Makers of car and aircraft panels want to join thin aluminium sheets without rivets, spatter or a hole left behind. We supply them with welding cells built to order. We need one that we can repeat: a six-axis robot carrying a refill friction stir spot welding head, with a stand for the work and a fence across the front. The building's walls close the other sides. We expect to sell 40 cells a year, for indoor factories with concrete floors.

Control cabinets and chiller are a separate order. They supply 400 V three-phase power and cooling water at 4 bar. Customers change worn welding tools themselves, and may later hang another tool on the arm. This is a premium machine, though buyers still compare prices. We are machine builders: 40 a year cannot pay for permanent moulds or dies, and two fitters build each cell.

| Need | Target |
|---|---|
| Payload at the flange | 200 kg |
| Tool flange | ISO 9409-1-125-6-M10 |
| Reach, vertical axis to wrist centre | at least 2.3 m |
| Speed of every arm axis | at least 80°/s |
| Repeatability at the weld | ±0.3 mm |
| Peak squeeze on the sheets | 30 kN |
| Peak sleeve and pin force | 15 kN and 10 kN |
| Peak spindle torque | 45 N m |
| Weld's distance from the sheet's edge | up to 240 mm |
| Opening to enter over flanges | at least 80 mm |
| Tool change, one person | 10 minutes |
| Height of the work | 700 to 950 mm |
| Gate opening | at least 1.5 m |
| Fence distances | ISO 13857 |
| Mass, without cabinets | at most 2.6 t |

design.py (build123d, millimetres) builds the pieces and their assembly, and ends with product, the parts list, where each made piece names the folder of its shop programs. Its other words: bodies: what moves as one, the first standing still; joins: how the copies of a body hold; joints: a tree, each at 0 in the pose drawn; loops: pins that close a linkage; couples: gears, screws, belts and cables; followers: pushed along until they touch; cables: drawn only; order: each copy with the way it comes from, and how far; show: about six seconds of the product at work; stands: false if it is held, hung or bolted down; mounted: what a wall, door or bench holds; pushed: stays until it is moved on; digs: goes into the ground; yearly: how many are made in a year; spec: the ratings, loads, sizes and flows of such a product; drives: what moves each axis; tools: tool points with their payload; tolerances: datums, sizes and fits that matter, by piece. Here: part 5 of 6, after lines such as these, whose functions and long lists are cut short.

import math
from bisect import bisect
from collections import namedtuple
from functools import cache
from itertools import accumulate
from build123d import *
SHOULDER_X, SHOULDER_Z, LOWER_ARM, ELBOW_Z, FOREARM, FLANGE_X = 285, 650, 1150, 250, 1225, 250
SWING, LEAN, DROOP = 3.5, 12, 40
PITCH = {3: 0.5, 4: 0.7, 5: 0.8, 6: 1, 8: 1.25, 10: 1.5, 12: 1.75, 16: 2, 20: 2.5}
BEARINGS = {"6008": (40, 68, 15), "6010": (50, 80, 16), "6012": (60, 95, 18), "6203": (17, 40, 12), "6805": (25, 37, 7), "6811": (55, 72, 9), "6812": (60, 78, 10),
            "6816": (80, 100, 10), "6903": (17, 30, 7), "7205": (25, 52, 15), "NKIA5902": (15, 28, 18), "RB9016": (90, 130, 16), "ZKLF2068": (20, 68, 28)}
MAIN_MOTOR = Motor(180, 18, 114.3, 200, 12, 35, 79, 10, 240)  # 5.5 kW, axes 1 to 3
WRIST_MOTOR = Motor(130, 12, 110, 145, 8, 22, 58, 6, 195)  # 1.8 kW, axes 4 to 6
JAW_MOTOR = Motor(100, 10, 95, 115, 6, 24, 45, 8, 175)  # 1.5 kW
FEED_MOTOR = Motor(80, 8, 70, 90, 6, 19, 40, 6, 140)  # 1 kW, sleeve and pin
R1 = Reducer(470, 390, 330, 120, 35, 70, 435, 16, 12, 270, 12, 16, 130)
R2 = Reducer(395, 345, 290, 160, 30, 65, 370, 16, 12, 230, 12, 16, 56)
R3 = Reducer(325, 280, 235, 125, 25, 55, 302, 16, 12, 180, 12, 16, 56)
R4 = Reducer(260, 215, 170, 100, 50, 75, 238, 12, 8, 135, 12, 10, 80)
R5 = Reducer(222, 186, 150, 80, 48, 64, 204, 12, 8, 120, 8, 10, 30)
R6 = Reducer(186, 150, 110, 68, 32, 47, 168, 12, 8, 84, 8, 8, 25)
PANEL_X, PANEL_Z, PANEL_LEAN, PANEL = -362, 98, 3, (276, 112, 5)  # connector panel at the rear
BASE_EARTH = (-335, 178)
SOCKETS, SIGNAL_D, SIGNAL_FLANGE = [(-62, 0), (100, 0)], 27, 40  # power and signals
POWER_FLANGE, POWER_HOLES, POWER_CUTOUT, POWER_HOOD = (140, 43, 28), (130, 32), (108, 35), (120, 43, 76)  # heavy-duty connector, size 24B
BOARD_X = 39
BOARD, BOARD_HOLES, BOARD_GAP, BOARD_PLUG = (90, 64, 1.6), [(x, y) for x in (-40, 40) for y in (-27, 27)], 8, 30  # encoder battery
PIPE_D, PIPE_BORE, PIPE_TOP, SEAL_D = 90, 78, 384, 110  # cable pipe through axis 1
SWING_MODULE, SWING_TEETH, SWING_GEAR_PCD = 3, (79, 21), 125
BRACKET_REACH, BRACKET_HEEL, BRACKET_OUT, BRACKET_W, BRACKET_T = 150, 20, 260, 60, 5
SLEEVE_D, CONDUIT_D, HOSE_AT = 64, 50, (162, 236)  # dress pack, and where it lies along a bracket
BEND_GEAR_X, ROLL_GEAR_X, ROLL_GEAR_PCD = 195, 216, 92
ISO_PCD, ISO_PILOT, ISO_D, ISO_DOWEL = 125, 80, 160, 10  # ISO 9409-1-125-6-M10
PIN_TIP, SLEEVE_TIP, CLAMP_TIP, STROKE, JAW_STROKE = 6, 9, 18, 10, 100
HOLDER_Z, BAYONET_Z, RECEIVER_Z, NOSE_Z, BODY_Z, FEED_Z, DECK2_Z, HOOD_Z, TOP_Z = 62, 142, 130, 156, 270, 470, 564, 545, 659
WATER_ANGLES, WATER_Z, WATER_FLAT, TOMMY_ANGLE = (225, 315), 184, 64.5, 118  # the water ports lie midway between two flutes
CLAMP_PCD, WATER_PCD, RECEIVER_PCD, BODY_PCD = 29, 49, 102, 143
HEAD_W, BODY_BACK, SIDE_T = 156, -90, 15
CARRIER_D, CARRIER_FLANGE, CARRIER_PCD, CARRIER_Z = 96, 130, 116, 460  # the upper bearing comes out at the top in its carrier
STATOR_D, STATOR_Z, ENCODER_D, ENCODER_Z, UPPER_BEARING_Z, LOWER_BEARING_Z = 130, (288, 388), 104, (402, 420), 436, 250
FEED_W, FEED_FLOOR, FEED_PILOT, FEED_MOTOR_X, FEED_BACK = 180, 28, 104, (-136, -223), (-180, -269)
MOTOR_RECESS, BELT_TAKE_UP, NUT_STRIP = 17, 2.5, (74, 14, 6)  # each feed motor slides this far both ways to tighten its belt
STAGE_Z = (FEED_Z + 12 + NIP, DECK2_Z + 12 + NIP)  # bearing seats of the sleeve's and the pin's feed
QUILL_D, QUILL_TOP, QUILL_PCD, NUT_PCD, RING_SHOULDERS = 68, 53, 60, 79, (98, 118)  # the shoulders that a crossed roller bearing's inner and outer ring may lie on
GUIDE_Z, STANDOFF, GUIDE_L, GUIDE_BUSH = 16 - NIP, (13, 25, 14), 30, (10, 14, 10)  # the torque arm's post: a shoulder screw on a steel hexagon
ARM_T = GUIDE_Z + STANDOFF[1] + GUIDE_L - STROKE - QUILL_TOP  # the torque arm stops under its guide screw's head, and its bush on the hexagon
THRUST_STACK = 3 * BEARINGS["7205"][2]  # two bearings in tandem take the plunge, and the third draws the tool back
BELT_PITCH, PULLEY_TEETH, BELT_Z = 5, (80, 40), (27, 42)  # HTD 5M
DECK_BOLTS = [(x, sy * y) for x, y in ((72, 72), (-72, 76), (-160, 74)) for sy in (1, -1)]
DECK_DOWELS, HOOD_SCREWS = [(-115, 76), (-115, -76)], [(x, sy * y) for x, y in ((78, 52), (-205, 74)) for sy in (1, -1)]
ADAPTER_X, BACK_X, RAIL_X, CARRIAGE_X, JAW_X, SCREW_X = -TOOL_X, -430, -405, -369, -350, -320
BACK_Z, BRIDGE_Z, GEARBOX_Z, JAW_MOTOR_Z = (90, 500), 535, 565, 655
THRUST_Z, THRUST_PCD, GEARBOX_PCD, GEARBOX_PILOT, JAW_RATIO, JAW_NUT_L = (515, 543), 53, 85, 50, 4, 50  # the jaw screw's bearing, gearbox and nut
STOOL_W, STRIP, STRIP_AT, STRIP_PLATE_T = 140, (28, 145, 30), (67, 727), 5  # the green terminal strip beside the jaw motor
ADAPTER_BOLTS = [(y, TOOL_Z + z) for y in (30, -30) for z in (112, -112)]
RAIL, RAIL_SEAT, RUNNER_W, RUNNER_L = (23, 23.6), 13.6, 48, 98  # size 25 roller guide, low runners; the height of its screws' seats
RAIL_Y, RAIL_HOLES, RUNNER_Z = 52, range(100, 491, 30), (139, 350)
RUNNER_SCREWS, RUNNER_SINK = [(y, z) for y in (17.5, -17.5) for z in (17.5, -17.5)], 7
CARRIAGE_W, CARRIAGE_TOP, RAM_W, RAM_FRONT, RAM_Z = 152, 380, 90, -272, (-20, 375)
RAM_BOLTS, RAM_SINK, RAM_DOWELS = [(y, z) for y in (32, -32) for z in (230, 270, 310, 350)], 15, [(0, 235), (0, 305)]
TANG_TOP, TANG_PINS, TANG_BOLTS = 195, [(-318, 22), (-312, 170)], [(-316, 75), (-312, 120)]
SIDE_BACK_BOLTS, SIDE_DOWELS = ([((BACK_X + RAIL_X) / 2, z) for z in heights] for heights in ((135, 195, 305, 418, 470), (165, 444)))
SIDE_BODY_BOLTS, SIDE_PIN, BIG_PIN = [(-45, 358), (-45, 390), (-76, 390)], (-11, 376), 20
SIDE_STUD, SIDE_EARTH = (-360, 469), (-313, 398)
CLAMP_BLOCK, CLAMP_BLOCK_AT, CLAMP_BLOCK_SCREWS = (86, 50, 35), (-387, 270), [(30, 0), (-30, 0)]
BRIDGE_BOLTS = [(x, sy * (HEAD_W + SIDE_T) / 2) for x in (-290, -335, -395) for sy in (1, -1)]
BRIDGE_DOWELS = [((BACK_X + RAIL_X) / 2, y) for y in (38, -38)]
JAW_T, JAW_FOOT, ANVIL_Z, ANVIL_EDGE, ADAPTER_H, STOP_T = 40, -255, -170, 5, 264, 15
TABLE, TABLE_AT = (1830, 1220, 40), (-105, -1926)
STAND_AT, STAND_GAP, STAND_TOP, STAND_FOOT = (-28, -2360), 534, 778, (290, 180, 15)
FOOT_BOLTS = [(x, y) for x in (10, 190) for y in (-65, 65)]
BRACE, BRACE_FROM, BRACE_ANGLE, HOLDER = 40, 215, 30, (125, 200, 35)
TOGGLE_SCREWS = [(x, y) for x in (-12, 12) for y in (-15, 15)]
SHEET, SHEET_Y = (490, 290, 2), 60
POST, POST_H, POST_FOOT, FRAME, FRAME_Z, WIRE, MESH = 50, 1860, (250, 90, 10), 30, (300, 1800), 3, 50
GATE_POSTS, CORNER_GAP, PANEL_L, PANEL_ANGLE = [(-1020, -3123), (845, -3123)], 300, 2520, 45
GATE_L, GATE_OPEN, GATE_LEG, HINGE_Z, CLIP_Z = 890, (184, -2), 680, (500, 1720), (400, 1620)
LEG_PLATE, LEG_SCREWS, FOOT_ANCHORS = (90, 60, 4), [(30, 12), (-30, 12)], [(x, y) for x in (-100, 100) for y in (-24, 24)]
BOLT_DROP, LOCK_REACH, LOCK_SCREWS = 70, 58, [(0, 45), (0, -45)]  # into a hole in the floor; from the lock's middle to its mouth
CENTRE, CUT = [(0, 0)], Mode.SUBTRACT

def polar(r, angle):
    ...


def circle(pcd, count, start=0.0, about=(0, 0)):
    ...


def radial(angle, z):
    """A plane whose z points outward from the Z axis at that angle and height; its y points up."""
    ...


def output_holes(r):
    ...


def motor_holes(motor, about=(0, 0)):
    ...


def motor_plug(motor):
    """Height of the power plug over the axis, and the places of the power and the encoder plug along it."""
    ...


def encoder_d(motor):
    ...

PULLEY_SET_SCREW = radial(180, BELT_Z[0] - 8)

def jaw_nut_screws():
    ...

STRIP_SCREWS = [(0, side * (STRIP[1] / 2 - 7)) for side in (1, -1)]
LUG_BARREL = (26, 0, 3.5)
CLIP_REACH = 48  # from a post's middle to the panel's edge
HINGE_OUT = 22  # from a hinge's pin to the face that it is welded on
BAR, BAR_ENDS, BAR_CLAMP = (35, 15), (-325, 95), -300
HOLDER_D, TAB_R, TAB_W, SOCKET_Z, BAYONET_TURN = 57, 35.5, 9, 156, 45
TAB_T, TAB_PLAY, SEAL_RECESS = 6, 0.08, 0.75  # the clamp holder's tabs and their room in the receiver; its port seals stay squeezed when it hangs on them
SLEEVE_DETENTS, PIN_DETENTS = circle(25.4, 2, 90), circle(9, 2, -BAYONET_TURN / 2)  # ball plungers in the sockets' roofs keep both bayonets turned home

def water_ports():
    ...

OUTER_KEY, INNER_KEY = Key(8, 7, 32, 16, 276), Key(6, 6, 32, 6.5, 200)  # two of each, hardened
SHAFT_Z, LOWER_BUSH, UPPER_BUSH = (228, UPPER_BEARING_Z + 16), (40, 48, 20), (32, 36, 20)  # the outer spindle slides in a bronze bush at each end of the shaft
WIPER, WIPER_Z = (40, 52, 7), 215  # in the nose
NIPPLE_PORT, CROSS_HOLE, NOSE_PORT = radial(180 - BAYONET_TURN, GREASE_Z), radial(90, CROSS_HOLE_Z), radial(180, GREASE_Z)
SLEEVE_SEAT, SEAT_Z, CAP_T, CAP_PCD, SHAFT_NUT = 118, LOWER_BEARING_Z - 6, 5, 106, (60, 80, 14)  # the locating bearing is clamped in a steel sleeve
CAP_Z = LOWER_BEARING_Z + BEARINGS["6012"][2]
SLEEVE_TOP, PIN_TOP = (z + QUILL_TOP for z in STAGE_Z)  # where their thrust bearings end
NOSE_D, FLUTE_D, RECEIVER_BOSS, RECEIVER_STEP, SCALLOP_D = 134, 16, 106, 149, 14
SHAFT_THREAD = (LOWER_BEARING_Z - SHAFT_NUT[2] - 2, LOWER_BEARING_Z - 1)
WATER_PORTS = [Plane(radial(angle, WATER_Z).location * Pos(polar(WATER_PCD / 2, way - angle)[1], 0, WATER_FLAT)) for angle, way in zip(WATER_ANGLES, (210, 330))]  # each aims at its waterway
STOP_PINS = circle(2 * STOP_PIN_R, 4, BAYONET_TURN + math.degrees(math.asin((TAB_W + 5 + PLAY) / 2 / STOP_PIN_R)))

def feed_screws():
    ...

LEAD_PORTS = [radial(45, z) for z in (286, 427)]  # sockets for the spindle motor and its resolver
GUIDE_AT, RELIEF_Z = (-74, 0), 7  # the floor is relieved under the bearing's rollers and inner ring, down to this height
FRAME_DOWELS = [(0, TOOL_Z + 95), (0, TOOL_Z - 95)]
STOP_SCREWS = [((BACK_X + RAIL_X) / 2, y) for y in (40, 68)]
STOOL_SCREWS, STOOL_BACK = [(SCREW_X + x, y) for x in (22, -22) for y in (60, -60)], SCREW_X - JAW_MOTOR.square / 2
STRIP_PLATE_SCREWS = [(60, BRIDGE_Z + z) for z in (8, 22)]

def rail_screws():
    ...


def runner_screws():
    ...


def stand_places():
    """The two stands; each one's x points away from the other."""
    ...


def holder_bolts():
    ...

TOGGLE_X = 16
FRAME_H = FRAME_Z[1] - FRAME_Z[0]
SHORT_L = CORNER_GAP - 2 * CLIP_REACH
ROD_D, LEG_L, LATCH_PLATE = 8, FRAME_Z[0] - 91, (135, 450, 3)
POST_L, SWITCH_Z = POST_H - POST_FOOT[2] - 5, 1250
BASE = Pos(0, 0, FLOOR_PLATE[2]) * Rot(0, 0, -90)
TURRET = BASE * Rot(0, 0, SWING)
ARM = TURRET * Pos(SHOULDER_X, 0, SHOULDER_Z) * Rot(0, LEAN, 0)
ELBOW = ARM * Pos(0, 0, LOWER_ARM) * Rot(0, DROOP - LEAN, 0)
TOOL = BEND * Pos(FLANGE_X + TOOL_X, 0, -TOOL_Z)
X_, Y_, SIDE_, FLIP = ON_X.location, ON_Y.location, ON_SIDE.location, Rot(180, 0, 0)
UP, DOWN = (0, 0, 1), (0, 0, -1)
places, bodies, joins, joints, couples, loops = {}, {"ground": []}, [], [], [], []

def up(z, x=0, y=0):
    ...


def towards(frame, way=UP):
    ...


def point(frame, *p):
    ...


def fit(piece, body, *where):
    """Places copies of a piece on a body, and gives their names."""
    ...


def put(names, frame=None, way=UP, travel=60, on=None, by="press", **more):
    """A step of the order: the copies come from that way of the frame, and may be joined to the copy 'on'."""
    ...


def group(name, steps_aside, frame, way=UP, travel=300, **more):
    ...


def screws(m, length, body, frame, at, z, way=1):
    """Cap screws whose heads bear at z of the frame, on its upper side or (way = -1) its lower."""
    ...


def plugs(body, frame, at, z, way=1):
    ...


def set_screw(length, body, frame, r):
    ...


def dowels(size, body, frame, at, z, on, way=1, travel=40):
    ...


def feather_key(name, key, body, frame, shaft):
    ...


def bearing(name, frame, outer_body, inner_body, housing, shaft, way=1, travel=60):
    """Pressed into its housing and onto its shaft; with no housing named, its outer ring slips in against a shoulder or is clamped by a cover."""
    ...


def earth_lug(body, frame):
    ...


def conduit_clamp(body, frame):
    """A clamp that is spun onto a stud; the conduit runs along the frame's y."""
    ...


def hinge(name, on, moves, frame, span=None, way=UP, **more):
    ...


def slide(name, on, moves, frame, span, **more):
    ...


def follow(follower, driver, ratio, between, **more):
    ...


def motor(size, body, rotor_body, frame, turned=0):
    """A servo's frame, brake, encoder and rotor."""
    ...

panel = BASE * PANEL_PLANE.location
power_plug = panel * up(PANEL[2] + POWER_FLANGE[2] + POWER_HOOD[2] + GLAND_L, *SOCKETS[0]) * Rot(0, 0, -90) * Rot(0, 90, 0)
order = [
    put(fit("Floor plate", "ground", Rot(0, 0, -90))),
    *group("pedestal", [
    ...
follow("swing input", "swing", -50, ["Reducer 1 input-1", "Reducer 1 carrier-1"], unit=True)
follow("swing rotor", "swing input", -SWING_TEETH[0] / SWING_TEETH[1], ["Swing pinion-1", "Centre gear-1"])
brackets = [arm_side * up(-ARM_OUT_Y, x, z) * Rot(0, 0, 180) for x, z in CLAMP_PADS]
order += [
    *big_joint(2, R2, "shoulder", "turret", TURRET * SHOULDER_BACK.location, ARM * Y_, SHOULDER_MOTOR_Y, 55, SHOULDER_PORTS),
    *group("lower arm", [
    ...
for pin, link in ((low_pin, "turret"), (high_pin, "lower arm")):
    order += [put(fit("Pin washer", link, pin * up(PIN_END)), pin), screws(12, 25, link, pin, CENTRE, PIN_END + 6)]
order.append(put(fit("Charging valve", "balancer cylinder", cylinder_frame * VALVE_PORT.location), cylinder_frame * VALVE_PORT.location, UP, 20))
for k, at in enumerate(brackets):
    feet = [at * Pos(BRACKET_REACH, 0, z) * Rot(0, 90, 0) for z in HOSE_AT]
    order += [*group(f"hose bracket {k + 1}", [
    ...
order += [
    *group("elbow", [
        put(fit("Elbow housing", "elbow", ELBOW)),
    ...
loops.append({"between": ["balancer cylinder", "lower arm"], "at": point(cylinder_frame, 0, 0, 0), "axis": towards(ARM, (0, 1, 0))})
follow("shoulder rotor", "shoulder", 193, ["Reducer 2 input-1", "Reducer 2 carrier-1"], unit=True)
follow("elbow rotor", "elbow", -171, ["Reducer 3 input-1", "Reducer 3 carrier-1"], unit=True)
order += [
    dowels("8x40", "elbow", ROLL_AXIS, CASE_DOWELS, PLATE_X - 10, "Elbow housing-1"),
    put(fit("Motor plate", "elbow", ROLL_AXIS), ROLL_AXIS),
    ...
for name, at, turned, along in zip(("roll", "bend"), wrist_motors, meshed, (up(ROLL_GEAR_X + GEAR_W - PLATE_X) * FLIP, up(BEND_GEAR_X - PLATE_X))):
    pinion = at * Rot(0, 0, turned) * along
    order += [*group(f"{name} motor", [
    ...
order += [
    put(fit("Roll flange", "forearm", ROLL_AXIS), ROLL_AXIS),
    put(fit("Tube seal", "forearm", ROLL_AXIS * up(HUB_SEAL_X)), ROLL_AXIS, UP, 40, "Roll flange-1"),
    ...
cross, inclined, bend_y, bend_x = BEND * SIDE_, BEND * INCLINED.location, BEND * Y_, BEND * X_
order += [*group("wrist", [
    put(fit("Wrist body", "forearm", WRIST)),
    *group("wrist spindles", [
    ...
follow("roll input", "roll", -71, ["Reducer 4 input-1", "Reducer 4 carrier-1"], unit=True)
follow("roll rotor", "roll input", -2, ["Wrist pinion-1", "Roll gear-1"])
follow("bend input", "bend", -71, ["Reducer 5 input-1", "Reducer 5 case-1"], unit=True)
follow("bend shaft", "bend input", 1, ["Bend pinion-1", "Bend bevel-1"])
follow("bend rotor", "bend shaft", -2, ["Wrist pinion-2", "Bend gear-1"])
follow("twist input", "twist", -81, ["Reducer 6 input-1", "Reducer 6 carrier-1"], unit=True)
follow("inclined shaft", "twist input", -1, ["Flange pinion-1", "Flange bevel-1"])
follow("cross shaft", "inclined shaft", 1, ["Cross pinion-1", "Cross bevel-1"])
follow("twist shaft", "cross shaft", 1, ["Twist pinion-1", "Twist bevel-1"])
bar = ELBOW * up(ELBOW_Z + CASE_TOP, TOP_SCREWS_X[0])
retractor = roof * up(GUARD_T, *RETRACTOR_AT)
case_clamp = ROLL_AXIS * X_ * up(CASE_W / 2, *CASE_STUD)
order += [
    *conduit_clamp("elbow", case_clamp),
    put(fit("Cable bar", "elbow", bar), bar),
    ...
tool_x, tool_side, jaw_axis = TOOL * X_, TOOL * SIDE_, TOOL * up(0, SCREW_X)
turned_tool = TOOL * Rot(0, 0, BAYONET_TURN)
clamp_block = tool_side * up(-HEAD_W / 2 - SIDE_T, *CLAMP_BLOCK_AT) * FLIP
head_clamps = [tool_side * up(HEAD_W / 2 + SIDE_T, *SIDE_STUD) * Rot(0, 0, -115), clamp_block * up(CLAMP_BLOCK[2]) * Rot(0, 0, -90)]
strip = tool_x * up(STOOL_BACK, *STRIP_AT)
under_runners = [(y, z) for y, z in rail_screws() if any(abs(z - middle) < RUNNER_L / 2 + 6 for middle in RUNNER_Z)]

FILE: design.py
def head_at(ahead, above):
    """Shoulder, elbow and bend that carry the upright head so far from where it stands."""
    forearm, kink = math.hypot(FOREARM, ELBOW_Z), math.degrees(math.atan2(ELBOW_Z, FOREARM))
    x, z = (a + b + c for a, b, c in zip(polar(LOWER_ARM, 90 - LEAN), polar(forearm, kink - DROOP), (ahead, above)))
    span = math.hypot(x, z)
    rise = math.degrees(math.atan2(z, x) + math.acos((LOWER_ARM ** 2 + span ** 2 - forearm ** 2) / (2 * LOWER_ARM * span)))
    elbow_x, elbow_z = polar(LOWER_ARM, rise)
    droop = kink + math.degrees(math.atan2(elbow_z - z, x - elbow_x))
    return {"shoulder": round(90 - rise - LEAN, 3), "elbow": round(droop - 90 + rise - DROOP + LEAN, 3), "bend": round(DROOP - droop, 3)}


def bayonet(down):
    """The way out of a bayonet: turned back, drawn down so far, and taken forward."""
    return {"turn": {"at": point(TOOL, 0, 0, 0), "axis": UP, "angle": -BAYONET_TURN}, "path": [[0, 0, -down], towards(TOOL, (150, 0, 0))]}


def feed(k, name, floor, spindle, floor_z, screw_length, *fixing):
    """One feed: nut and pulley in their bearing, the hollow screw with its thrust bearings, torque arm, motor and belt."""
    at, n, quill, nut = TOOL * up(STAGE_Z[k]), k + 1, f"{name} screw", f"{name} nut"
    servo, small = TOOL * up(floor_z + MOTOR_RECESS, FEED_MOTOR_X[k]), at * up(0, FEED_MOTOR_X[k])
    slide(name, "head", quill, at * up(15), [-STROKE, STROKE])
    hinge(nut, "head", nut, at * up(8))
    hinge(f"{name} rotor", "head", f"{name} rotor", servo)
    follow(nut, name, -360 / 5, [f"Feed nut-{n}", f"Feed screw-{n}"], unit=True)
    couples.append({"follows": f"{name} rotor", "drive": nut, "between": [f"Motor pulley-{n}", f"Nut pulley-{n}"], "belt": f"{name.title()} belt-1"})
    slide(f"{name} spline", "spindle" if k == 0 else "sleeve", name, TOOL * up((OUTER_KEY, INNER_KEY)[k].z), [-STROKE * n, STROKE * n])
    loops.append({"between": [name, quill], "at": point(at, 0, 0, QUILL_TOP - 12), "axis": towards(at)})
    return [
        *group(f"{name} floor", [
            put(fit(floor, "head", TOOL)),
            *group(f"{name} motor", [
                motor("Feed", "head", f"{name} rotor", servo * Rot(0, 0, 90 * n), -90 * n),
                put(fit("Motor pulley", f"{name} rotor", small), at),
                set_screw(8, f"{name} rotor", small * PULLEY_SET_SCREW.location, FEED_MOTOR.shaft / 2),
            ], at, DOWN, 80),
            put(fit("Nut strip", "head", *[servo * up(FEED_FLOOR - MOTOR_RECESS, 0, y) for _, y in motor_holes(FEED_MOTOR)[1:3]]), at, (-1, 0, 0), 100),
            screws(6, 25, "head", servo, motor_holes(FEED_MOTOR), -FEED_MOTOR.flange, -1),
        ], at, UP, 180),
        *fixing,
        *group(f"{name} feed", [
            put(fit("Feed nut", nut, at) + fit("Feed screw", quill, at)),
            bearing("RB9016", at, "head", nut, None, f"Feed nut-{n}", travel=80),
        ], at, UP, 150),
        put(fit("Retainer", "head", at), at, UP, 130),
        screws(6, screw_length, "head", at, feed_screws(), 21),
        put(fit("Nut pulley", nut, at), at, UP, 130),
        screws(4, 12, nut, at, circle(NUT_PCD, 6), BELT_Z[1] - 4.5),
        *[bearing("7205", at * up(QUILL_TOP - THRUST_STACK * z / 3), quill, name, None, spindle, travel=130) for z in (3, 2, 1)],
        put(fit("Spindle nut", name, at * up(QUILL_TOP)), at, UP, 100),
        put(fit("Guide spacer", "head", at * up(GUIDE_Z, *GUIDE_AT)), at, UP, 70),
        *group(f"{name} torque arm", [
            put(fit("Torque arm", quill, at)),
            put(fit("Guide bush", quill, at * up(QUILL_TOP + ARM_T - GUIDE_BUSH[2], *GUIDE_AT)), at, DOWN, 20, f"Torque arm-{n}"),
        ], at, UP, 100),
        screws(4, 12, quill, at, circle(QUILL_PCD, 6, 30), QUILL_TOP + ARM_T - 4.5),
        put(fit("Guide screw", "head", at * up(GUIDE_Z + STANDOFF[1], *GUIDE_AT)), at, UP, 70),
        put(fit(f"{name.title()} belt", "head", at), in_place="wound"),
    ]


order += [
    dowels("10x20", "head", bend_x, [(0, ISO_PCD / 2)], FLANGE_X - 10, "Tool flange-1"),
    put(fit("Wrist adapter", "head", bend_x * up(FLANGE_X)), bend_x),
    screws(10, 25, "head", bend_x, circle(ISO_PCD, 6), FLANGE_X + 9),
    dowels("8x40", "head", tool_x, FRAME_DOWELS, ADAPTER_X + 2, "Wrist adapter-1"),
    *group("welding head", [
        put(fit("Back plate", "head", TOOL)),
        *[put(fit("Rail", "head", TOOL * Pos(RAIL_X, y, 0)) + fit("Runner", "jaw", *[TOOL * Pos(RAIL_X, y, z) for z in RUNNER_Z]), tool_x) for y in (RAIL_Y, -RAIL_Y)],
        screws(6, 25, "head", tool_x, [p for p in rail_screws() if p not in under_runners], RAIL_X + RAIL_SEAT),
        {**screws(6, 25, "head", tool_x, under_runners, RAIL_X + RAIL_SEAT), "aside": {f"Runner-{n}": [0, 0, 108] for n in range(1, 5)}},
        put(fit("Carriage", "jaw", tool_x), tool_x),
        screws(6, 20, "jaw", tool_x, runner_screws(), JAW_X - RUNNER_SINK),
        *group("jaw", [
            put(fit("Jaw ram", "jaw", TOOL)),
            put(fit("Anvil arm", "jaw", tool_side), TOOL, DOWN, 230),
            dowels("20x90", "jaw", tool_side, TANG_PINS, -RAM_W / 2, "Jaw ram-1", travel=100),
            screws(8, 80, "jaw", tool_side, TANG_BOLTS, RAM_W / 2),
            dowels("8x20", "jaw", tool_x, RAM_DOWELS, JAW_X - 10, "Jaw ram-1", -1),
            put(fit("Jaw nut", "jaw", jaw_axis * up(RAM_Z[1]) * FLIP) + fit("Jaw screw", "jaw screw", jaw_axis), TOOL),
            screws(6, 20, "jaw", jaw_axis, jaw_nut_screws(), RAM_Z[1] + 10),
        ], tool_x, UP, 200),
        screws(10, 80, "jaw", tool_x, RAM_BOLTS, RAM_FRONT - RAM_SINK),
        put(fit("Jaw stop", "head", TOOL * up(BACK_Z[0] - STOP_T), TOOL * up(BACK_Z[0]) * FLIP), TOOL, DOWN, 20),
        screws(8, 30, "head", TOOL, [(x, side * y) for side in (1, -1) for x, y in STOP_SCREWS], BACK_Z[0] - STOP_T, -1),
        *group("spindle", [
            put(fit("Spindle body", "head", TOOL)),
            put(fit("Encoder stator", "head", TOOL * up(ENCODER_Z[0])), TOOL, DOWN, 170, "Spindle body-1", "glue"),
            put(fit("Spindle stator", "head", TOOL), TOOL, DOWN, 140, "Spindle body-1", "glue"),
            *group("spindle shafts", [
                put(fit("Spindle shaft", "spindle", turned_tool)),
                put(fit("Upper bush", "spindle", TOOL * up(SHAFT_Z[1] - UPPER_BUSH[2])), TOOL, UP, 30, "Spindle shaft-1"),
                put(fit("Spindle rotor", "spindle", TOOL * up(STATOR_Z[0] + 12)), TOOL, UP, 170, "Spindle shaft-1", "glue"),
                put(fit("Encoder rotor", "spindle", TOOL * up(ENCODER_Z[0])), TOOL, UP, 70, "Spindle shaft-1", "glue"),
                bearing("6012", TOOL * up(LOWER_BEARING_Z), "head", "spindle", "Bearing sleeve-1", "Spindle shaft-1", -1),
                put(fit("Shaft nut", "spindle", TOOL * up(LOWER_BEARING_Z) * FLIP), TOOL, DOWN, 30),
                *group("sliding spindles", [
                    put(fit("Outer spindle", "sleeve", turned_tool)),
                    put(fit("Ball plunger", "sleeve", *[turned_tool * up(152, x, y) for x, y in SLEEVE_DETENTS]), TOOL, DOWN, 20, "Outer spindle-1"),
                    *[feather_key("Outer key", OUTER_KEY, "sleeve", turned_tool * radial(a, OUTER_KEY.z).location, "Outer spindle-1") for a in (0, 180)],
                    put(fit("Grease nipple", "sleeve", turned_tool * NIPPLE_PORT.location * up(19.5)), turned_tool * NIPPLE_PORT.location, UP, 20, "Outer spindle-1"),
                    *group("inner spindle", [
                        put(fit("Inner spindle", "pin", turned_tool)),
                        put(fit("Ball plunger", "pin", *[turned_tool * up(SOCKET_Z + 13, x, y) for x, y in PIN_DETENTS]), TOOL, DOWN, 20, "Inner spindle-1"),
                        *[feather_key("Inner key", INNER_KEY, "pin", turned_tool * radial(a, INNER_KEY.z).location, "Inner spindle-1") for a in (0, 180)],
                    ], TOOL, DOWN, 500),
                ], TOOL, DOWN, 420),
                put(fit("Lower bush", "spindle", TOOL * up(SHAFT_Z[0])), TOOL, DOWN, 120, "Spindle shaft-1"),
                put(fit("Bearing sleeve", "head", TOOL), TOOL, DOWN, 140),
                *group("nose", [
                    put(fit("Nose", "head", TOOL)),
                    put(fit("Nose wiper", "head", TOOL * up(WIPER_Z)), TOOL, UP, 70, "Nose-1"),
                    plugs("head", TOOL * NOSE_PORT.location, CENTRE, NOSE_D / 2 - 0.5),
                ], TOOL, DOWN, 150),
                put(fit("Bearing cap", "head", TOOL), TOOL, UP, 380),
                screws(5, 40, "head", TOOL, circle(CAP_PCD, 6), CAP_Z + CAP_T),
            ], TOOL, DOWN, 380),
            screws(6, 40, "head", TOOL, circle(BODY_PCD, 8, 22.5), BODY_Z - 30, -1),
            put(fit("Bearing carrier", "head", TOOL), TOOL, UP, 200),

            screws(5, 16, "head", TOOL, circle(CARRIER_PCD, 4), CARRIER_Z + 4),
            bearing("6010", TOOL * up(UPPER_BEARING_Z), "head", "spindle", None, "Spindle shaft-1", travel=200),
            *group("receiver", [
                put(fit("Receiver", "head", TOOL)),
                dowels("5x20", "head", TOOL, STOP_PINS, RECEIVER_Z + 1, "Receiver-1", -1),
                put(fit("Port seal", "head", *[TOOL * up(NOSE_Z + 2.6, x, y) for x, y in water_ports()]), TOOL, UP, 10),
            ], TOOL, DOWN, 50),
            screws(6, 20, "head", TOOL, circle(RECEIVER_PCD, 4, 45), RECEIVER_STEP, -1),
            *feed(0, "sleeve", "Feed block", "Outer spindle-1", FEED_Z, 45),
            dowels("8x20", "head", TOOL, DECK_DOWELS, DECK2_Z - 10, "Feed block-1"),
            put(fit("Pin bush", "pin", TOOL), TOOL, UP, 70),
            screws(8, 20, "pin", TOOL, CENTRE, PIN_TOP - 2),
            *feed(1, "pin", "Feed deck", "Pin bush-1", DECK2_Z, 20, screws(8, 35, "head", TOOL, DECK_BOLTS, DECK2_Z + FEED_FLOOR - 10)),
            *[dowels("20x24", "head", tool_side, [SIDE_PIN], side * (HEAD_W / 2 + 2.5) - 12, "Spindle body-1", side) for side in (1, -1)],
            *[put(fit("Lead socket", "head", TOOL * port.location * up(HEAD_W / 2)), TOOL * port.location, UP, 20) for port in LEAD_PORTS],
            *[put(fit("Water fitting", "head", TOOL * port.location), TOOL * port.location, UP, 20) for port in WATER_PORTS],
        ], tool_x, UP, 300),
        *[step for side in (1, -1) for step in (
            dowels("12x30", "head", tool_side, SIDE_DOWELS, side * (HEAD_W / 2 - 1) - 15, "Back plate-1", side),
            put(fit("Side plate", "head", tool_side * up(side * (HEAD_W + SIDE_T) / 2 - SIDE_T / 2)), tool_side, (0, 0, side)),
            screws(10, 30, "head", tool_side, SIDE_BACK_BOLTS + SIDE_BODY_BOLTS, side * (HEAD_W / 2 + SIDE_T), side))],
        dowels("8x20", "head", TOOL, BRIDGE_DOWELS, BACK_Z[1] - 10, "Back plate-1"),
        put(fit("Bridge", "head", TOOL), TOOL, UP, 200),
        screws(8, 40, "head", TOOL, BRIDGE_BOLTS, BRIDGE_Z - 10),
        bearing("ZKLF2068", jaw_axis * up(THRUST_Z[0]), "head", "jaw screw", None, "Jaw screw-1", travel=90),
        screws(6, 40, "head", jaw_axis, circle(THRUST_PCD, 4), THRUST_Z[1]),
        put(fit("Jaw screw nut", "jaw screw", jaw_axis * up(THRUST_Z[1])), TOOL),
        *group("jaw gearbox", [
            put([name for part, link in (("case", "head"), ("output", "jaw screw"), ("input", "jaw rotor")) for name in fit(f"Jaw gearbox {part}", link, jaw_axis * up(GEARBOX_Z))]),
            put(fit("Motor stool", "head", TOOL), TOOL, DOWN, 20),
            screws(6, 30, "head", jaw_axis, circle(GEARBOX_PCD, 4, 45), BRIDGE_Z + 10, -1),
        ], TOOL, UP, 130),
        screws(8, 45, "head", TOOL, STOOL_SCREWS, GEARBOX_Z),
        put(motor("Jaw", "head", "jaw rotor", jaw_axis * up(JAW_MOTOR_Z) * FLIP)["put"], TOOL),
        screws(6, 20, "head", jaw_axis, motor_holes(JAW_MOTOR), JAW_MOTOR_Z + JAW_MOTOR.flange),
        put(fit("Top housing", "head", TOOL), TOOL, UP, 300),
        screws(5, 16, "head", TOOL, HOOD_SCREWS, DECK2_Z + FEED_FLOOR + 6),
        *group("terminal strip", [
            put(fit("Strip plate", "head", tool_x * up(STOOL_BACK - STRIP_PLATE_T))),
            put(fit("Terminal strip", "head", strip), strip),
            screws(4, 12, "head", strip, STRIP_SCREWS, 8),
        ], tool_x, DOWN, 60),
        screws(6, 16, "head", tool_x, STRIP_PLATE_SCREWS, STOOL_BACK - STRIP_PLATE_T, -1),
    ], tool_x, UP, 100),
    screws(12, 40, "head", tool_x, ADAPTER_BOLTS, ADAPTER_X, -1),
    put(fit("Clamp block", "head", clamp_block), clamp_block),
    screws(8, 30, "head", clamp_block, CLAMP_BLOCK_SCREWS, 17),
    *[step for at in head_clamps for step in conduit_clamp("head", at)],
    *earth_lug("head", tool_side * up(HEAD_W / 2 + SIDE_T, *SIDE_EARTH)),
    # Pin, sleeve and clamp are twisted in one after the other. For a change they come out threaded together, and the anvil stays on.
    put(fit("Pin", "pin", turned_tool), **bayonet(45)),
    *group("sleeve", [put(fit("Sleeve holder", "sleeve", TOOL)), put(fit("Sleeve", "sleeve", TOOL), TOOL, DOWN, 30)], None, **bayonet(160)),
    *group("clamp", [
        put(fit("Clamp holder", "head", TOOL)),
        put(fit("Water band", "head", TOOL), TOOL, DOWN, 80, "Clamp holder-1", "braze"),
        put(fit("Port seal", "head", *[TOOL * up(BAYONET_Z - SEAL_RECESS / 2, x, y) for x, y in water_ports()]), TOOL, UP, 10),
        put(fit("Lower clamp", "head", TOOL), TOOL, DOWN, 30),
        screws(4, 12, "head", TOOL, circle(CLAMP_PCD, 3), HOLDER_Z - 5, -1),
    ], None, **bayonet(150)),
    put(fit("Anvil", "jaw", TOOL), tool_x),
    screws(8, 100, "jaw", TOOL, CENTRE, JAW_FOOT, -1),
    put(fit("Tommy screw", "head", TOOL * radial(TOMMY_ANGLE, BAYONET_Z - 3).location * up(HOLDER_D / 2)), TOOL * radial(TOMMY_ANGLE, BAYONET_Z - 3).location),
]
hinge("spindle", "head", "spindle", TOOL * up(LOWER_BEARING_Z + 9), way=DOWN)
slide("jaw", "head", "jaw", TOOL * Pos(RAIL_X + 10, RAIL_Y, RUNNER_Z[0]), [0, JAW_STROKE], after=head_at(-260, 0))
hinge("jaw screw", "head", "jaw screw", jaw_axis * up(sum(THRUST_Z) / 2))
hinge("jaw rotor", "head", "jaw rotor", jaw_axis * up(JAW_MOTOR_Z))
follow("jaw screw", "jaw", -360 / 5, ["Jaw screw-1", "Jaw nut-1"], unit=True)
follow("jaw rotor", "jaw screw", JAW_RATIO, ["Jaw gearbox input-1", "Jaw gearbox output-1"], unit=True)

# ---------------------------------------------------------------- fixture
WORLD = Pos(0, 0, 0)
order.append(put(fit("Fixture plate", "ground", Pos(*TABLE_AT, 0)), WORLD, (0, -1, 0), 100))
holders = [at * up(STAND_TOP - TABLE[2] + 12) for at in stand_places()]
for n, (at, holder) in enumerate(zip(stand_places(), holders), 1):
    order += [*group(f"stand {n}", [
        put(fit("Stand foot", "ground", at)),
        put(fit("Stand post", "ground", at * up(STAND_FOOT[2])), at, UP, 60, f"Stand foot-{n}", "weld"),  # MIG fillet welds, here and on the fence
        put(fit("Stand brace", "ground", at * up(STAND_FOOT[2], BRACE_FROM) * Rot(0, -BRACE_ANGLE, 0)), at, (1, 0, 1), 60, f"Stand foot-{n}", "weld"),
        put(fit("Stand top", "ground", holder * up(-12)), at, UP, 60, f"Stand post-{n}", "weld"),
    ], at, (0, -1 if n == 1 else 1, 0), 300),
        screws(12, 35, "ground", at, FOOT_BOLTS, STAND_FOOT[2]),
        put(fit("Work holder", "ground", holder), at),
        screws(10, 35, "ground", holder, holder_bolts(), HOLDER[2] - 12)]
    joins.append([f"Stand brace-{n}", f"Stand post-{n}", "weld"])
sheets = Pos(STAND_AT[0], STAND_AT[1] + SHEET_Y, STAND_TOP + 12 + HOLDER[2])
order += [put(fit("Sheet", "ground", sheets * up(-k * SHEET[2])), WORLD, (0, -1, 0), 350) for k in (2, 1)]
for holder in holders:
    toggle = holder * up(HOLDER[2], TOGGLE_X)
    order += [put(fit("Toggle clamp", "ground", toggle) + fit("Toggle grip", "ground", toggle), holder, UP, 20), screws(5, 12, "ground", toggle, TOGGLE_SCREWS, 3)]


# ---------------------------------------------------------------- fence
def post(at, foot_angle):
    foot = fit("Post foot", "ground", at * Rot(0, 0, foot_angle))
    tube = fit("Post", "ground", at * up(POST_FOOT[2]))
    return tube[0], [put(foot), put(tube, at, UP, 60, foot[0], "weld")]


def frame_steps(body, at, length, rail, mesh, bays, side):
    """A welded frame along x, with mesh on that side."""
    lying, across = Rot(0, 90, 0), (0, side, 0)
    stiles = fit("Stile", body, *[at * up(FRAME_Z[0], x) for x in (FRAME / 2, length - FRAME / 2)])
    rails = fit(rail, body, *[at * up(z, FRAME) * lying for z in (FRAME_Z[0] + FRAME / 2, FRAME_Z[1] - FRAME / 2)])
    joins.extend([r, s, "weld"] for r in rails for s in stiles)
    built = [put(stiles[:1]), put(rails, at, across), put(stiles[1:], at, across)]
    bay, mullions = (length - FRAME) / bays, []
    if bays > 1:
        mullions = fit("Mullion", body, *[at * up(FRAME_Z[0] + FRAME, FRAME / 2 + k * bay) for k in range(1, bays)])
        joins.extend([m, r, "weld"] for m in mullions for r in rails)
        built.append(put(mullions, at, across))
    meshes = [at * Pos(FRAME / 2 + (k + 0.5) * bay, side * FRAME / 2 + WIRE * (side > 0), sum(FRAME_Z) / 2) for k in range(bays)]
    sheets, uprights = fit(mesh, body, *meshes), [stiles[0], *mullions, stiles[1]]
    joins.extend([sheet, tube, "weld"] for k, sheet in enumerate(sheets) for tube in rails + uprights[k:k + 2])  # every wire's end, all round
    return stiles, rails, built + [put(sheets, at, across)]


for side, name, (x, y), opened in zip((1, -1), ("left", "right"), GATE_POSTS, GATE_OPEN):
    inward, heading = 90 - 90 * side, 90 + side * (90 - PANEL_ANGLE)
    first, corner = Pos(x, y, 0), Pos(x - side * CORNER_GAP, y, 0)
    long_panel = corner * Rot(0, 0, heading) * up(0, CLIP_REACH)
    last = long_panel * up(0, PANEL_L + CLIP_REACH)
    pivot = first * Pos(side * (POST / 2 + HINGE_OUT), 7 - POST / 2 + 4, 0)
    posts = []
    for k, (at, foot_angle, clips) in enumerate((
            (first, 90, [("Panel clip", inward + 180, 0)]),
            (corner, side * 45, [("Panel clip", inward, 0), ("Corner clip", heading - PANEL_ANGLE, 55)]),
            (last, 90, [("Panel clip", 180, 55)]))):
        tube, built = post(at, foot_angle)
        order += group(f"{name} post {k + 1}", built, WORLD, UP, 60)
        order.append(put(fit("Floor anchor", "ground", *[at * Rot(0, 0, foot_angle) * up(POST_FOOT[2], u, v) for u, v in FOOT_ANCHORS]), WORLD, UP, 90))
        for z in CLIP_Z:
            if k == 0:
                pins = [pivot * up(h) * Rot(0, 0, inward) for h in HINGE_Z if abs(h - z) < 200]
            order += [put(fit(clip, "ground", at * up(z + lift) * Rot(0, 0, angle)), WORLD, UP, POST_H - z + 60, tube, "clamp") for clip, angle, lift in clips]
            if k == 0:
                order.append(put(fit("Hinge pin", "ground", *pins), WORLD, (side, 0, 0), 60, tube, "weld"))
        order.append(put(fit("Post cap", "ground", at * up(POST_H - 5)), WORLD, UP, 40, tube))
    for kind, at, length, rail, mesh, bays, meshed_side in (("short", first * Rot(0, 0, inward + 180) * up(0, CLIP_REACH), SHORT_L, "Short rail", "Short mesh", 1, -side),
                                                     ("long", long_panel, PANEL_L, "Panel rail", "Panel mesh", 3, -side)):
        stiles, rails, built = frame_steps("ground", at, length, rail, mesh, bays, meshed_side)
        order += group(f"{name} {kind} panel", built, WORLD, UP, 1650)
        for clip in ("Panel clip", "Corner clip"):
            for n, where in enumerate(places[clip], 1):
                jaw = (where * Rot(0, 0, PANEL_ANGLE * (clip == "Corner clip")) * up(0, CLIP_REACH + FRAME / 2)).position
                joins += [[f"{clip}-{n}", stile, "clamp"] for stile, u in zip(stiles, (FRAME / 2, length - FRAME / 2)) if math.dist(point(at, u, 0, 0)[:2], (jaw.X, jaw.Y)) < 1]
    gate, swung = f"{name} gate", pivot * Rot(0, 0, opened)
    leaf = swung * Pos(-11, side * (HINGE_OUT + FRAME / 2), 0)
    braced, middle = leaf * Pos(0, side * (FRAME + ROD_D) / 2, 0), sum(FRAME_Z) / 2
    stiles, rails, built = frame_steps(gate, leaf, GATE_L, "Gate rail", "Gate mesh", 1, -side)
    slope = math.degrees(math.atan2(FRAME_H / 2 - 60, GATE_L - FRAME))
    rods = fit("Gate bar", gate, braced * up(middle, GATE_L - FRAME / 2) * Rot(0, -90, 0))
    rods += fit("Gate tie", gate, *[braced * up(middle + way * 30, GATE_L - FRAME / 2) * Rot(0, way * slope - 90, 0) for way in (1, -1)])
    joins += [[r, stiles[0], "weld"] for r in rods]
    leg = fit("Gate leg", gate, leaf * up(FRAME_Z[0] - LEG_L, GATE_LEG))
    castor, leg_side = leaf * up(1, GATE_LEG), leaf * up(FRAME_Z[0], GATE_LEG) * Rot(0, 0, 90 + 90 * side) * SIDE_
    built += [put(rods, leaf, (0, side, 0), 60, stiles[1], "weld"),
              put(fit("Crush sleeve", gate, *[leg_side * up(-FRAME / 2, u, v) for u, v in LEG_SCREWS]), leg_side, UP, 40),
              *group(f"{name} leg", [put(leg), put(fit("Leg plate", gate, leg_side * up(FRAME / 2)), leg_side, UP, 20, leg[0], "weld")], leaf, DOWN, 60),
              screws(6, 45, gate, leg_side, LEG_SCREWS, FRAME / 2 + LEG_PLATE[2]),
              put(fit("Nut M6", gate, *[leg_side * up(-FRAME / 2, u, v) * FLIP for u, v in LEG_SCREWS]), leg_side, DOWN, 20),
              put(fit("Hinge knuckle", gate, *[swung * up(z) * Rot(0, 0, -90 * side) for z in HINGE_Z]), leaf, (0, -side, 0), 60, stiles[0], "weld")]
    switch = leaf * Pos(GATE_L - FRAME, side * FRAME / 2, SWITCH_Z) * Rot(0, 0, 90 + 90 * side)
    built += [put(fit("Switch plate", gate, switch * SIDE_), leaf, (0, side, 0), 60, stiles[1], "weld"),
              put(fit("Gate switch" if side == 1 else "Gate actuator", gate, switch * Pos(0, -5, 0)), leaf, (0, side, 0)),
              screws(5, 12, gate, switch * SIDE_, LOCK_SCREWS, 12)]
    if side == 1:  # this leaf is shut first and bolted to the floor from inside; the other is locked to it
        front = leaf * Pos(0, FRAME / 2, 0)
        bolt = front * Pos(GATE_L - 55, LATCH_PLATE[2], FRAME_Z[0] + 10)
        switch_way = [(gate, leaf, (GATE_L - FRAME, FRAME / 2 + 25, SWITCH_Z + 60), UP), (gate, leaf, (GATE_L - 150, FRAME / 2 + 5, FRAME_Z[1] - 15), (-1, 0, 0)),
                      (gate, leaf, (10, FRAME / 2 + 5, FRAME_Z[1] - 15), (-1, 0, 0)), ("ground", first, (125, 0, FRAME_Z[1] - 90), (0, 1, -1)),
                      ("ground", first, (0, 36, 1400), DOWN), ("ground", first, (0, 36, 150), DOWN), ("ground", first, (-120, 170, 23), (-1, 1, 0))]
        built += [put(fit("Latch plate", gate, front * Pos(GATE_L, LATCH_PLATE[2], FRAME_Z[0]) * SIDE_), leaf, (0, 1, 0), 60, stiles[1], "weld"),
                  put(fit("Drop bolt guide", gate, bolt) + fit("Drop bolt", "drop bolt", bolt), leaf, (0, 1, 0))]
        joins.append(["Drop bolt guide-1", "Latch plate-1", "weld"])
    built.append(put(fit("Castor fork", gate, castor) + fit("Castor wheel", gate, castor), leaf, DOWN, 60))
    joins.append([built[-1]["put"][0], leg[0], "clamp"])
    order += group(gate, built, WORLD, UP, 60)
    hinge(gate, "ground", gate, swung * up(HINGE_Z[0] + 20), sorted([0, side * 180 + (180 * (side > 0) - opened)]), holds_by="hand")
slide("drop bolt", "left gate", "drop bolt", bolt * Pos(0, 13, 75), [-BOLT_DROP, 0], holds_by=["Drop bolt-1", "Drop bolt guide-1"], after={"left gate": 360 - GATE_OPEN[0]})

# ================================================================ cables and hoses
# Both cabinets are left out; the main switch, the fuses and a driver for each motor are there, and the floor cables end in their plugs.
# Rail              Source                        Loads and the cables that reach them
# 3 x 400 V, 32 A   arm cabinet, six drivers      axes 1 to 3: 5.5 kW, 21 A, 52 A peak, leads of 4 mm2, 12 across; axes 4 to 6: 1.8 kW, 8.4 A,
#                                                 20 A peak, 1.5 mm2, 9 across. The base's power socket has a module for each motor: three 40 A
#                                                 contacts for its phases, four of 10 A for its brake and thermal switch; earth on the frame
# 3 x 400 V, 25 A   head cabinet, four drivers    spindle 6.3 kW, 14 A, 32 A peak, 4 mm2; jaw 1.5 kW and both feeds 1 kW, 1.5 mm2; orange leads
# 24 V, 8 A         brake output of each driver   nine spring brakes of 0.5 to 1 A, by two cores in each power lead
# 5 V, 2 A          encoder input of each driver  six arm encoders through the base's signal socket, four contacts each; head encoders by the
#                                                 green leads, and the spindle's resolver and thermistor by way of the terminal strip
# 3.6 V, 0.6 mA     battery board in the base     keeps the arm's six encoders counting while the cabinet is off; each cell has its fuse and diode
# 24 V, 0.5 A       safety board, two channels    gate lock, in series with the cabinets' stop buttons: either channel opens both main contactors,
#                                                 which cuts the drivers and drops the brakes; its solenoid frees the gate once all stands still
#                                                 The same board reads the six axes on both channels. It stops the arm before head or elbow leave a zone that
#                                                 ends 500 short of the fence, and holds axes 1 to 3 to 15 degrees a second over their last 10 degrees
# Earth             each cabinet's earth bar      a core to every motor, and a wire of its own to the lugs on the base and on the head, both on bare metal
# Water, 4 bar      chiller                       in and out of the clamp holder by the two hoses
RUBBER, ORANGE, GREEN, EARTH = "black rubber", "#f0641e plastic", "#2fa04a plastic", "#9cc030 plastic"
cables = []


def strand(way, k=0, count=1, spread=0):
    """A way's stops (body, frame, point, direction), moved off its middle to place k of a bundle."""
    stops, across = [], Vector(0.3, 0.5, 0.8)
    for body, frame, at, heading in way:
        along = Vector(towards(frame, heading)).normalized()
        across = (across - along * across.dot(along)).normalized()
        u, v = polar(spread, 360 * k / count)
        stops.append([body, [round(c, 2) for c in Vector(point(frame, *at)) + across * u + along.cross(across) * v], [round(c, 4) for c in along]])
    return stops


def cable(d, finish, *parts):
    cables.append({"d": d, "finish": finish, "through": [stop for part in parts for stop in part]})


def into_motor(size, n, body, power):
    """The last stop of a lead: on a motor's power or encoder socket."""
    servo = {"Main": MAIN_MOTOR, "Wrist": WRIST_MOTOR, "Jaw": JAW_MOTOR, "Feed": FEED_MOTOR}[size]
    high, power_z, encoder_z = motor_plug(servo)
    return strand([(body, places[f"{size} motor frame"][n - 1], (0, high, power_z) if power else (0, encoder_d(servo) / 2 + 16, encoder_z), (0, -1, 0))])


def from_plug(x, y, angle, plug="Floor plug"):
    """Lays a plug on the floor; its cables leave it at that angle."""
    at = Pos(x, y, POWER_HOOD[1] / 2 if plug == "Power plug" else 23) * Rot(0, 0, angle + 180)
    order.append(put(fit(plug, "ground", at), WORLD))
    return [("ground", at, (0, 0, 0), (-1, 0, 0))]


def coiled(about, r, z, pitch, turns):
    """Slack that lies coiled on the floor, anticlockwise from its right side; the turret draws it out as it swings."""
    return [("ground", Pos(*about, 0) * Rot(0, 0, 90 * k), (r, 0, z + pitch * k / 4), (0, 1, 0)) for k in range(round(4 * turns) + 1)]


def through_clamps(k):
    return [("lower arm", at, (BRACKET_REACH + (SLEEVE_D, CONDUIT_D)[k] / 2 + 18, 0, HOSE_AT[k]), (0, -1, 0)) for at in brackets]


def through_clamp(body, at):
    return [(body, at, (0, y, CONDUIT_D / 2 + 18), (0, 1, 0)) for y in (-25, 25)]


def into_lug(n, body):
    return [(body, places["Earth lug"][n - 1], LUG_BARREL, (-1, 0, 0))]


PIPE_WAY = [("ground", BASE, (-130, 0, 45), (1, 0, 0)), ("ground", BASE, (0, 0, 125), UP), ("turret", TURRET, (0, 0, PIPE_TOP + 10), UP)]
# The grey sleeve hangs in a loop beside the turret and bows out behind the elbow, so that each span is still slack at the end of its axis' range
SHOULDER_LOOP = [("turret", TURRET, (-70, -190, 570), (-0.75, -0.65, 0)), ("turret", TURRET, (-210, -340, 440), (0, -0.45, -0.9)), ("turret", TURRET, (-55, -420, 290), (1, -0.1, 0))]
ELBOW_LOOP = [("lower arm", ARM, (-410, -320, 1020), (-0.75, -0.15, 0.65)), ("elbow", ELBOW, (-470, -355, -120), (0, 0, 1)), ("elbow", ELBOW, (-280, -305, 70), (0.7, 0.45, 0.55))]
SLEEVE_RISE = [("turret", TURRET, (115, -385, 470), (0, 0.25, 1)), *through_clamps(0), *ELBOW_LOOP]
SLEEVE_WAY = SHOULDER_LOOP + SLEEVE_RISE
ARCH_WAY = [("elbow", ELBOW, (-235, -215, 175), (0.1, 1, 0.5)), ("elbow", ELBOW, (-242, -16, 220), (0, 1, 0)), ("elbow", ELBOW, (-110, 185, 235), (1, 0.5, 0.1))]
LEAD_COIL, HOSE_COIL = (1320, -40), (1220, -340)  # over 3 m of each, for half a turn of the turret either way
HANGER = ("elbow", ELBOW, (650, 205, 170), (0.75, 0, -0.66))  # the retractor holds the right conduit up here; its belly gives the wrist 450 mm
RIGHT_WAY = [ARCH_WAY[-1], *through_clamp("elbow", case_clamp), ("elbow", ELBOW, (460, 205, 310), (1, 0, -0.45)), HANGER,
             ("elbow", ELBOW, (1010, 130, -80), (0.95, -0.2, -0.3)), ("head", TOOL, (-800, 90, 80), (1, 0, 0)), ("head", TOOL, (-560, 160, 225), (1, 0.2, 0.7)), *through_clamp("head", head_clamps[1])]
FLOOR_WAY = [("ground", WORLD, (905, 55, 23), (-1, -0.6, 0)), ("ground", WORLD, (515, -265, 23), (-1, -1, 0))]
LEFT_WAY = [("ground", WORLD, (200, -595, 26), (-1, -0.3, 0)), ("ground", WORLD, (-285, -550, 40), (-1, 0.6, 0.2)), ("turret", TURRET, (200, -505, 380), (-0.7, 0, 1)),
            *through_clamps(1), ("elbow", ELBOW, (-340, -425, 350), (0.6, 0.1, 0.8)), ("elbow", bar, (0, BAR_CLAMP, 15 + CONDUIT_D / 2 + 18), (1, 0, 0)),
            ("elbow", ELBOW, (640, -300, 300), (1, 0, -1)), ("head", TOOL, (-960, -280, 320), (1, 0.2, -0.2)), ("head", TOOL, (-570, -150, 520), (1, 0.3, 0.2)), *through_clamp("head", head_clamps[0])]
cable(SLEEVE_D, "#55565a plastic", strand(SLEEVE_WAY))
for link, carrier, at, heading in (SLEEVE_WAY[0], SLEEVE_WAY[-1]):  # a band gathers each of its ends
    cable(SLEEVE_D + 6, "steel", strand([(link, carrier, tuple(Vector(at) + Vector(heading) * step), heading) for step in (-12, 12)]))
cable(44, "steel", strand(ARCH_WAY))
cable(CONDUIT_D, RUBBER, strand(RIGHT_WAY))
cable(CONDUIT_D, RUBBER, strand(LEFT_WAY))
cable(24, RUBBER, strand([("elbow", retractor, (150, 0, 52), (1, 0, 0)), ("elbow", ELBOW, (690, 150, 380), (0, 0.5, -1)), HANGER[:3] + ((-0.2, 0, -1),)]))  # the retractor's spring line, in its bellows
cable(CONDUIT_D + 8, "white plastic", strand([("elbow", ELBOW, tuple(Vector(HANGER[2]) + Vector(HANGER[3]) * step), HANGER[3]) for step in (-20, 20)]))  # and its strap

# The arm's harness, from the base's two sockets through axis 1
for power, (u, v), (x, y) in zip((True, False), SOCKETS, ((-1780, 110), (-1720, 260))):
    out, plug = 60 * power, from_plug(x, y, 42, "Power plug" if power else "Floor plug")
    if power:
        cable(7, EARTH, strand(plug + [("ground", WORLD, (x + 1170, y + 1040, 10), (1, 0.5, 0)), ("ground", BASE, (-560, BASE_EARTH[1], 10), (1, 0, 0))] + into_lug(1, "ground")))
    end = ("ground", power_plug, (0, 0, 0), (1, 0, 0)) if power else ("ground", panel, (u, v, PANEL[2] + 10), DOWN)
    cable(32 if power else 16, RUBBER, strand(plug + [("ground", WORLD, (x + 1150, y + 1060, 23), (1, 0.5, 0)), ("ground", panel, (u, v, 400), (0, 0.1, -1)), end]))
    branches = [("Main", 1, "turret", [("turret", TURRET, (-40, 150 + out, 480 + 100 * (not power)), (-1, 0.5, 0.1))]),
                ("Main", 2, "turret", [("turret", TURRET, (20, 170, 560 + out / 2), (0.2, 1, 0.8))]),
                ("Main", 3, "elbow", [("elbow", ELBOW, (-280, 0, 90), (0, 1, 0))]),
                ("Wrist", 1, "elbow", [("elbow", ELBOW, (-170, -20, 290), (0.4, 1, 0)), ("elbow", ELBOW, (out - 60, 135 + out / 4, 268), (1, 0.2, -0.2))]),
                ("Wrist", 2, "elbow", [("elbow", ELBOW, (-140, -110, 400), (0.4, 0.4, 1)), ("elbow", ELBOW, (out - 30, 20, 520), (0.5, 1, 0))]),
                ("Wrist", 3, "elbow", [("elbow", ELBOW, (-120, -210, 380), (0.4, 0.3, 1)), ("elbow", ELBOW, (out - 30, -115, 520), (0.5, 1, 0))])]
    for k, (size, n, link, branch) in enumerate(branches):
        place = 2 * k + power
        climb = strand([("turret", TURRET, (0, -80, 540), (-0.3, -0.9, 0.5))] + SLEEVE_WAY, place, 12, 18) if link == "elbow" else []
        cable((12 if size == "Main" else 9) if power else 6, RUBBER, strand([("ground", panel, (u + 16 * (k - 2.5) * power, v, PANEL[2] - 22), DOWN)], k, 6, 8 * (not power)), strand(PIPE_WAY, place, 12, 24), climb,
              strand(branch), into_motor(size, n, link, power))
cable(4, "#c0281e plastic", strand([("ground", panel, (BOARD_X + BOARD_PLUG, 0, -BOARD_GAP - BOARD[2]), DOWN), ("ground", panel, (BOARD_X + 46, 0, -50), (1, 0, 0)), ("ground", panel, (*SOCKETS[1], PANEL[2] - 22), UP)]))

# The head's leads: the spindle's go in through the sleeve's seam and on by the right conduit, the others by the left one
for power, finish, plug_at, port in zip((True, False), (ORANGE, GREEN), ((1480, -330), (1590, -300)), LEAD_PORTS):
    plug, side, z = from_plug(*plug_at, 90, "Power plug" if power else "Floor plug"), 1 if power else -1, port.origin.Z
    floor = [(body, frame, (u - 12 * side, v + 16 * side, w), heading) for body, frame, (u, v, w), heading in FLOOR_WAY]
    coil = lambda k: strand(plug + coiled(LEAD_COIL, 165 - 14 * (k // 2), 8 + 14 * (k % 2) + 28 * (not power), 52, 3.25))
    spindle_lead = strand([("head", TOOL, (-200, 150, z), (1, 0, 0)), ("head", TOOL, (50, 165, z), (1, 0, 0)), ("head", TOOL * port.location, (0, 0, HEAD_W / 2 + 30), DOWN)])
    cable(13 if power else 8, finish, coil(0), strand(floor), strand(LEFT_WAY[:2], power, 2, 12), strand([("turret", TURRET, (210, -450, 220), (-0.8, 0.3, 1))] + SLEEVE_RISE + ARCH_WAY + RIGHT_WAY[1:], power, 2, 6),
          spindle_lead if power else strand([("head", TOOL, (-290, 140, 480), UP), ("head", TOOL, (-280, 100, 690), (0, -0.3, 1)), ("head", strip, (7, 14, STRIP[2]), DOWN)]))
    if not power:
        cable(8, finish, strand([("head", strip, (7, -28, STRIP[2]), UP), ("head", TOOL, (-275, 125, 620), DOWN)]), spindle_lead)
    branches = [("Jaw", 1, [("head", TOOL, (-265, -150, 520), UP), ("head", TOOL, (-305, -135, 690 if power else 760), (-0.2, 0.2, 1))]),
                ("Feed", 1, [("head", TOOL, (-255, -145, 340), DOWN), ("head", TOOL, (-235, -90, 270), (0.2, 1, 0)), ("head", TOOL, (-240, -20, 335 + 25 * side), (0, 0.4, 1))]),
                ("Feed", 2, [("head", TOOL, (-255, -130, 490), (0.8, 0.4, 0.8))] + [("head", TOOL, (FEED_MOTOR_X[1], -70, 478), DOWN)] * (not power))]
    for k, (size, n, branch) in enumerate(branches):
        cable(9 if power else 6, finish, coil(k + 1), strand(floor, k, 3, 9), strand(LEFT_WAY, 2 * k + power, 8, 14), strand(branch), into_motor(size, n, "head", power))
    if power:
        cable(6, EARTH, coil(4), strand(floor), strand(LEFT_WAY, 7, 8, 14), strand([("head", TOOL, (-255, -120, 420), (0, 0.5, -1))] + into_lug(2, "head")))
plug = from_plug(1335, -480, 90, "Hose coupling")
for k, (port, finish) in enumerate(zip(WATER_PORTS, ("#8fd0ee plastic", "white plastic"))):
    fitting = TOOL * port.location
    cable(8, finish, strand(plug + coiled(HOSE_COIL, 115 - 9 * k, 5, 8, 4.25)), strand(FLOOR_WAY + LEFT_WAY[:-4], 6 + k, 8, 4), strand([("head", TOOL, (-800, -305, 170), (1, 0, 0.3)), ("head", TOOL, (-480, -115, 660), (1, 0.2, 0.3)),
          ("head", TOOL, (-250, -150, 430), (0.5, 0, -1)), ("head", TOOL, (-150 + 200 * k, -130, 190), (1, 0, -0.2))], k, 2, 8), strand([("head", fitting, (0, 0, 16), DOWN)]))
cable(6, RUBBER, strand(switch_way))
from_plug(GATE_POSTS[0][0] - 120, GATE_POSTS[0][1] + 170, -45)

HOVER = TOOL.position.Z - sheets.position.Z  # the clamp's tip over the top sheet
PLUNGE = SHEET[2] + 0.3


# ================================================================ pieces
BLUE, BLACK, YELLOW, CREAM = "#1d36b4 paint", "black paint", "#f2cf1c paint", "#eadfbd paint"
IRON, DUCTILE, A356, AL, STEEL, SHEET_STEEL = "cast iron", "ductile iron", "aluminium A356", "aluminium 6061-T6", "mild steel S235", "steel DC01"
STRONG_STEEL = "structural steel S355"
ALLOY, GEAR_STEEL, TOOL_STEEL = "alloy steel 42CrMo4", "case-hardening steel 16MnCr5", "tool steel O1"
STAINLESS, HARD_STAINLESS = "stainless steel 304", "stainless steel 420"  # for what the cooling water wets
pieces = {}


def made(material, finish, *names, **more):
    for name in names:
        pieces[name] = {"folder": name.lower().replace(" ", "_"), "material": material, "finish": finish, **more}


def bought(name, sold_as, finish="steel", grams=None, threads=(), material="steel", **more):
    pieces[name] = {"bought": sold_as, "finish": finish, "material": material, **({"grams": grams} if grams else {}), **({"threads": list(threads)} if threads else {}), **more}


def threads(m, at, z0, z1, on=Plane.XY, male=False, pitch=None):
    return [{"male": male, "d": m, "pitch": pitch or PITCH[m], "from": point(on.location, x, y, z0), "to": point(on.location, x, y, z1)} for x, y in at]


made(IRON, BLUE, "Base", "Turret", "Lower arm", "Elbow housing", "Wrist body", "Bend member")
made(A356, BLUE, "Forearm", "Side cover")
made(AL, BLUE, "Motor plate", "Gear case", "Reducer cover")
made(STEEL, BLUE, "Shoulder cover", "Elbow cover", "Window cover", "Connector panel")
made(STEEL, BLACK, "Floor plate", "Guard beam", "Stile", "Mullion", "Gate rail", "Panel rail", "Short rail", "Gate leg", "Gate tie", "Gate bar", "Latch plate", "Switch plate", "Leg plate", "Strip plate")
made(SHEET_STEEL, BLACK, "Guard")
made(STEEL, "zinc steel", "Hose bracket", "Pin washer", "Jaw stop")
made(STRONG_STEEL, "blackened steel", "Swing dog", "Stop slider", "Shoulder stop", "Elbow stop")
made(STEEL, "steel", "Cable pipe", "Fixture plate")
made("steel C45", "steel", "Twist shaft", "Retainer", "Torque arm", "Nut strip", "Carriage", "Bearing carrier")
made("steel C45", BLUE, "Roll flange")
made(GEAR_STEEL, "steel", "Centre gear", "Swing pinion", "Wrist pinion", "Roll gear", "Bend gear")
made(ALLOY, "steel", "Balancer pin", "Bend tube", "Twist coupling", "Bend spindle", "Twist spindle", "Cross shaft", "Inclined shaft", "Trunnion", "Tool flange")
made(GEAR_STEEL, "steel", "Spindle shaft", "Outer spindle", "Inner spindle")
made(ALLOY, "steel", "Pin bush", "Sleeve holder", "Anvil arm", "Jaw ram")
made(HARD_STAINLESS, "blackened steel", "Receiver")
made(STAINLESS, "brass", "Clamp holder", "Water band")
made(TOOL_STEEL, "brass", "Lower clamp")
made(TOOL_STEEL, "steel", "Sleeve", "Pin", "Anvil")
made(AL, "aluminium", "Shaft block", "Cable bar", "Wrist adapter")
made("steel C45", "zinc steel", "Back plate")
made(AL, "aluminium", "Side plate", "Bridge", "Spindle body", "Feed block", "Feed deck", "Nut pulley", "Clamp block")
made(AL, "#1b1b1d anodised", "Nose", "Motor stool", "Work holder")
made("PA12", "#3a35a8 paint", "Top housing")
made("FR4", "green", "Battery board")
made(STEEL, CREAM, "Stand foot", "Stand post", "Stand brace", "Stand top")
made(STEEL, YELLOW, "Post", "Post foot")
made(STRONG_STEEL, "blackened steel", "Stop keeper")
made("steel C45", "steel", "Bearing sleeve", "Bearing cap")
bought("Sheet", "aluminium sheet 5052, 490 x 290 x 2", "aluminium", material="aluminium 5052-H32", prop=True)
pieces["Sleeve"]["threads"] = threads(14, CENTRE, 108, 98.5, male=True, pitch=1)
pieces["Outer spindle"]["threads"], pieces["Pin bush"]["threads"] = (threads(25, CENTRE, z + 9, z + 1, male=True, pitch=1.5) for z in (SLEEVE_TOP, PIN_TOP))
pieces["Sleeve holder"]["threads"] = threads(14, CENTRE, 96, 112, pitch=1)

pieces["Spindle shaft"]["threads"] = threads(SHAFT_NUT[0], CENTRE, *SHAFT_THREAD, male=True, pitch=2)

# Screws are of class 12.9 and set with thread locker, dowels are m6, and flat joints round a grease room take liquid gasket.
for name in places:
    kind, _, size = name.rpartition(" ")
    if size[0] in "M123456789" and (standard := {"Screw": "ISO4762", "Set screw": "ISO4026", "Dowel": "ISO2338", "Nut": "ISO4032"}.get(kind)):
        pieces[name] = {"bought": f"{standard} {size}", "finish": "steel" if kind == "Dowel" else "blackened steel"}
pieces["Grease plug"] = {"bought": "ISO4026 M10x10"}
pieces["Drain plug"] = {"bought": "ISO4026 M16x16"}
# A snug seat takes up to 0.009 out of a ball bearing's play, so the sealed ones have more than normal: C3, 0.011 to 0.025 at a bore of 17.
for name, (d, big, w) in BEARINGS.items():
    kind = {"7": "sealed 40 degree angular contact ball bearing, matched in a set,", "N": "combined needle roller and angular contact ball bearing", "R": "crossed roller bearing",
            "Z": "double-direction ball screw support bearing"}.get(name[0], "sealed C3 ball bearing")
    for ring in ("outer", "inner"):
        bought(f"Bearing {name} {ring}", f"{kind} {name}, {d} x {big} x {w}")
for size, rating, kg in (("Main", "5.5 kW, 35 N m, 88 peak, 3000 rpm at most", 30), ("Wrist", "1.8 kW, 11.5 N m, 28.7 peak", 10), ("Jaw", "1.5 kW, 4.9 N m, 14.7 peak", 5.5), ("Feed", "1 kW, 3.2 N m, 9.5 peak", 3.4)):
    for part, share, finish in (("frame", 0.56, BLACK), ("rotor", 0.24, "steel"), ("brake", 0.15, "aluminium" if size in ("Main", "Wrist") else BLACK), ("encoder", 0.05, "black plastic")):
        bought(f"{size} motor {part}", f"AC servo motor {rating}, with shaft seal, 24 V brake and absolute encoder", finish, round(1000 * kg * share))
for n, (r, rating, kg) in enumerate(((R1, "hollow, 50:1, 4000 N m", 85), (R2, "193:1, 7000 N m", 102), (R3, "171:1, 4900 N m", 57),
                                     (R4, "on taper rollers for a tilting moment of 6850 N m, hollow, 71:1, 1400 N m", 30), (R5, "71:1, 1300 N m", 14), (R6, "81:1, 700 N m", 8)), 1):
    sold_as = f"cycloidal reducer with main bearings, {rating}"
    bought(f"Reducer {n} case", sold_as, "dark grey paint", 430 * kg)
    bought(f"Reducer {n} carrier", sold_as, grams=540 * kg, threads=threads(r.out_m, output_holes(r), 0, 2 * r.out_m) if r is not R5 else ())
    bought(f"Reducer {n} input", sold_as, threads={1: threads(8, circle(SWING_GEAR_PCD, 6), 132, 122), 4: threads(6, circle(ROLL_GEAR_PCD, 6), 116, 102)}.get(n, ()))
    bought(f"Reducer {n} seal", sold_as, "black rubber", material="rubber NBR")
    bought(f"Reducer {n} O-ring", f"O-ring {r.pilot - 5} x 3, NBR", "black rubber", material="rubber NBR")
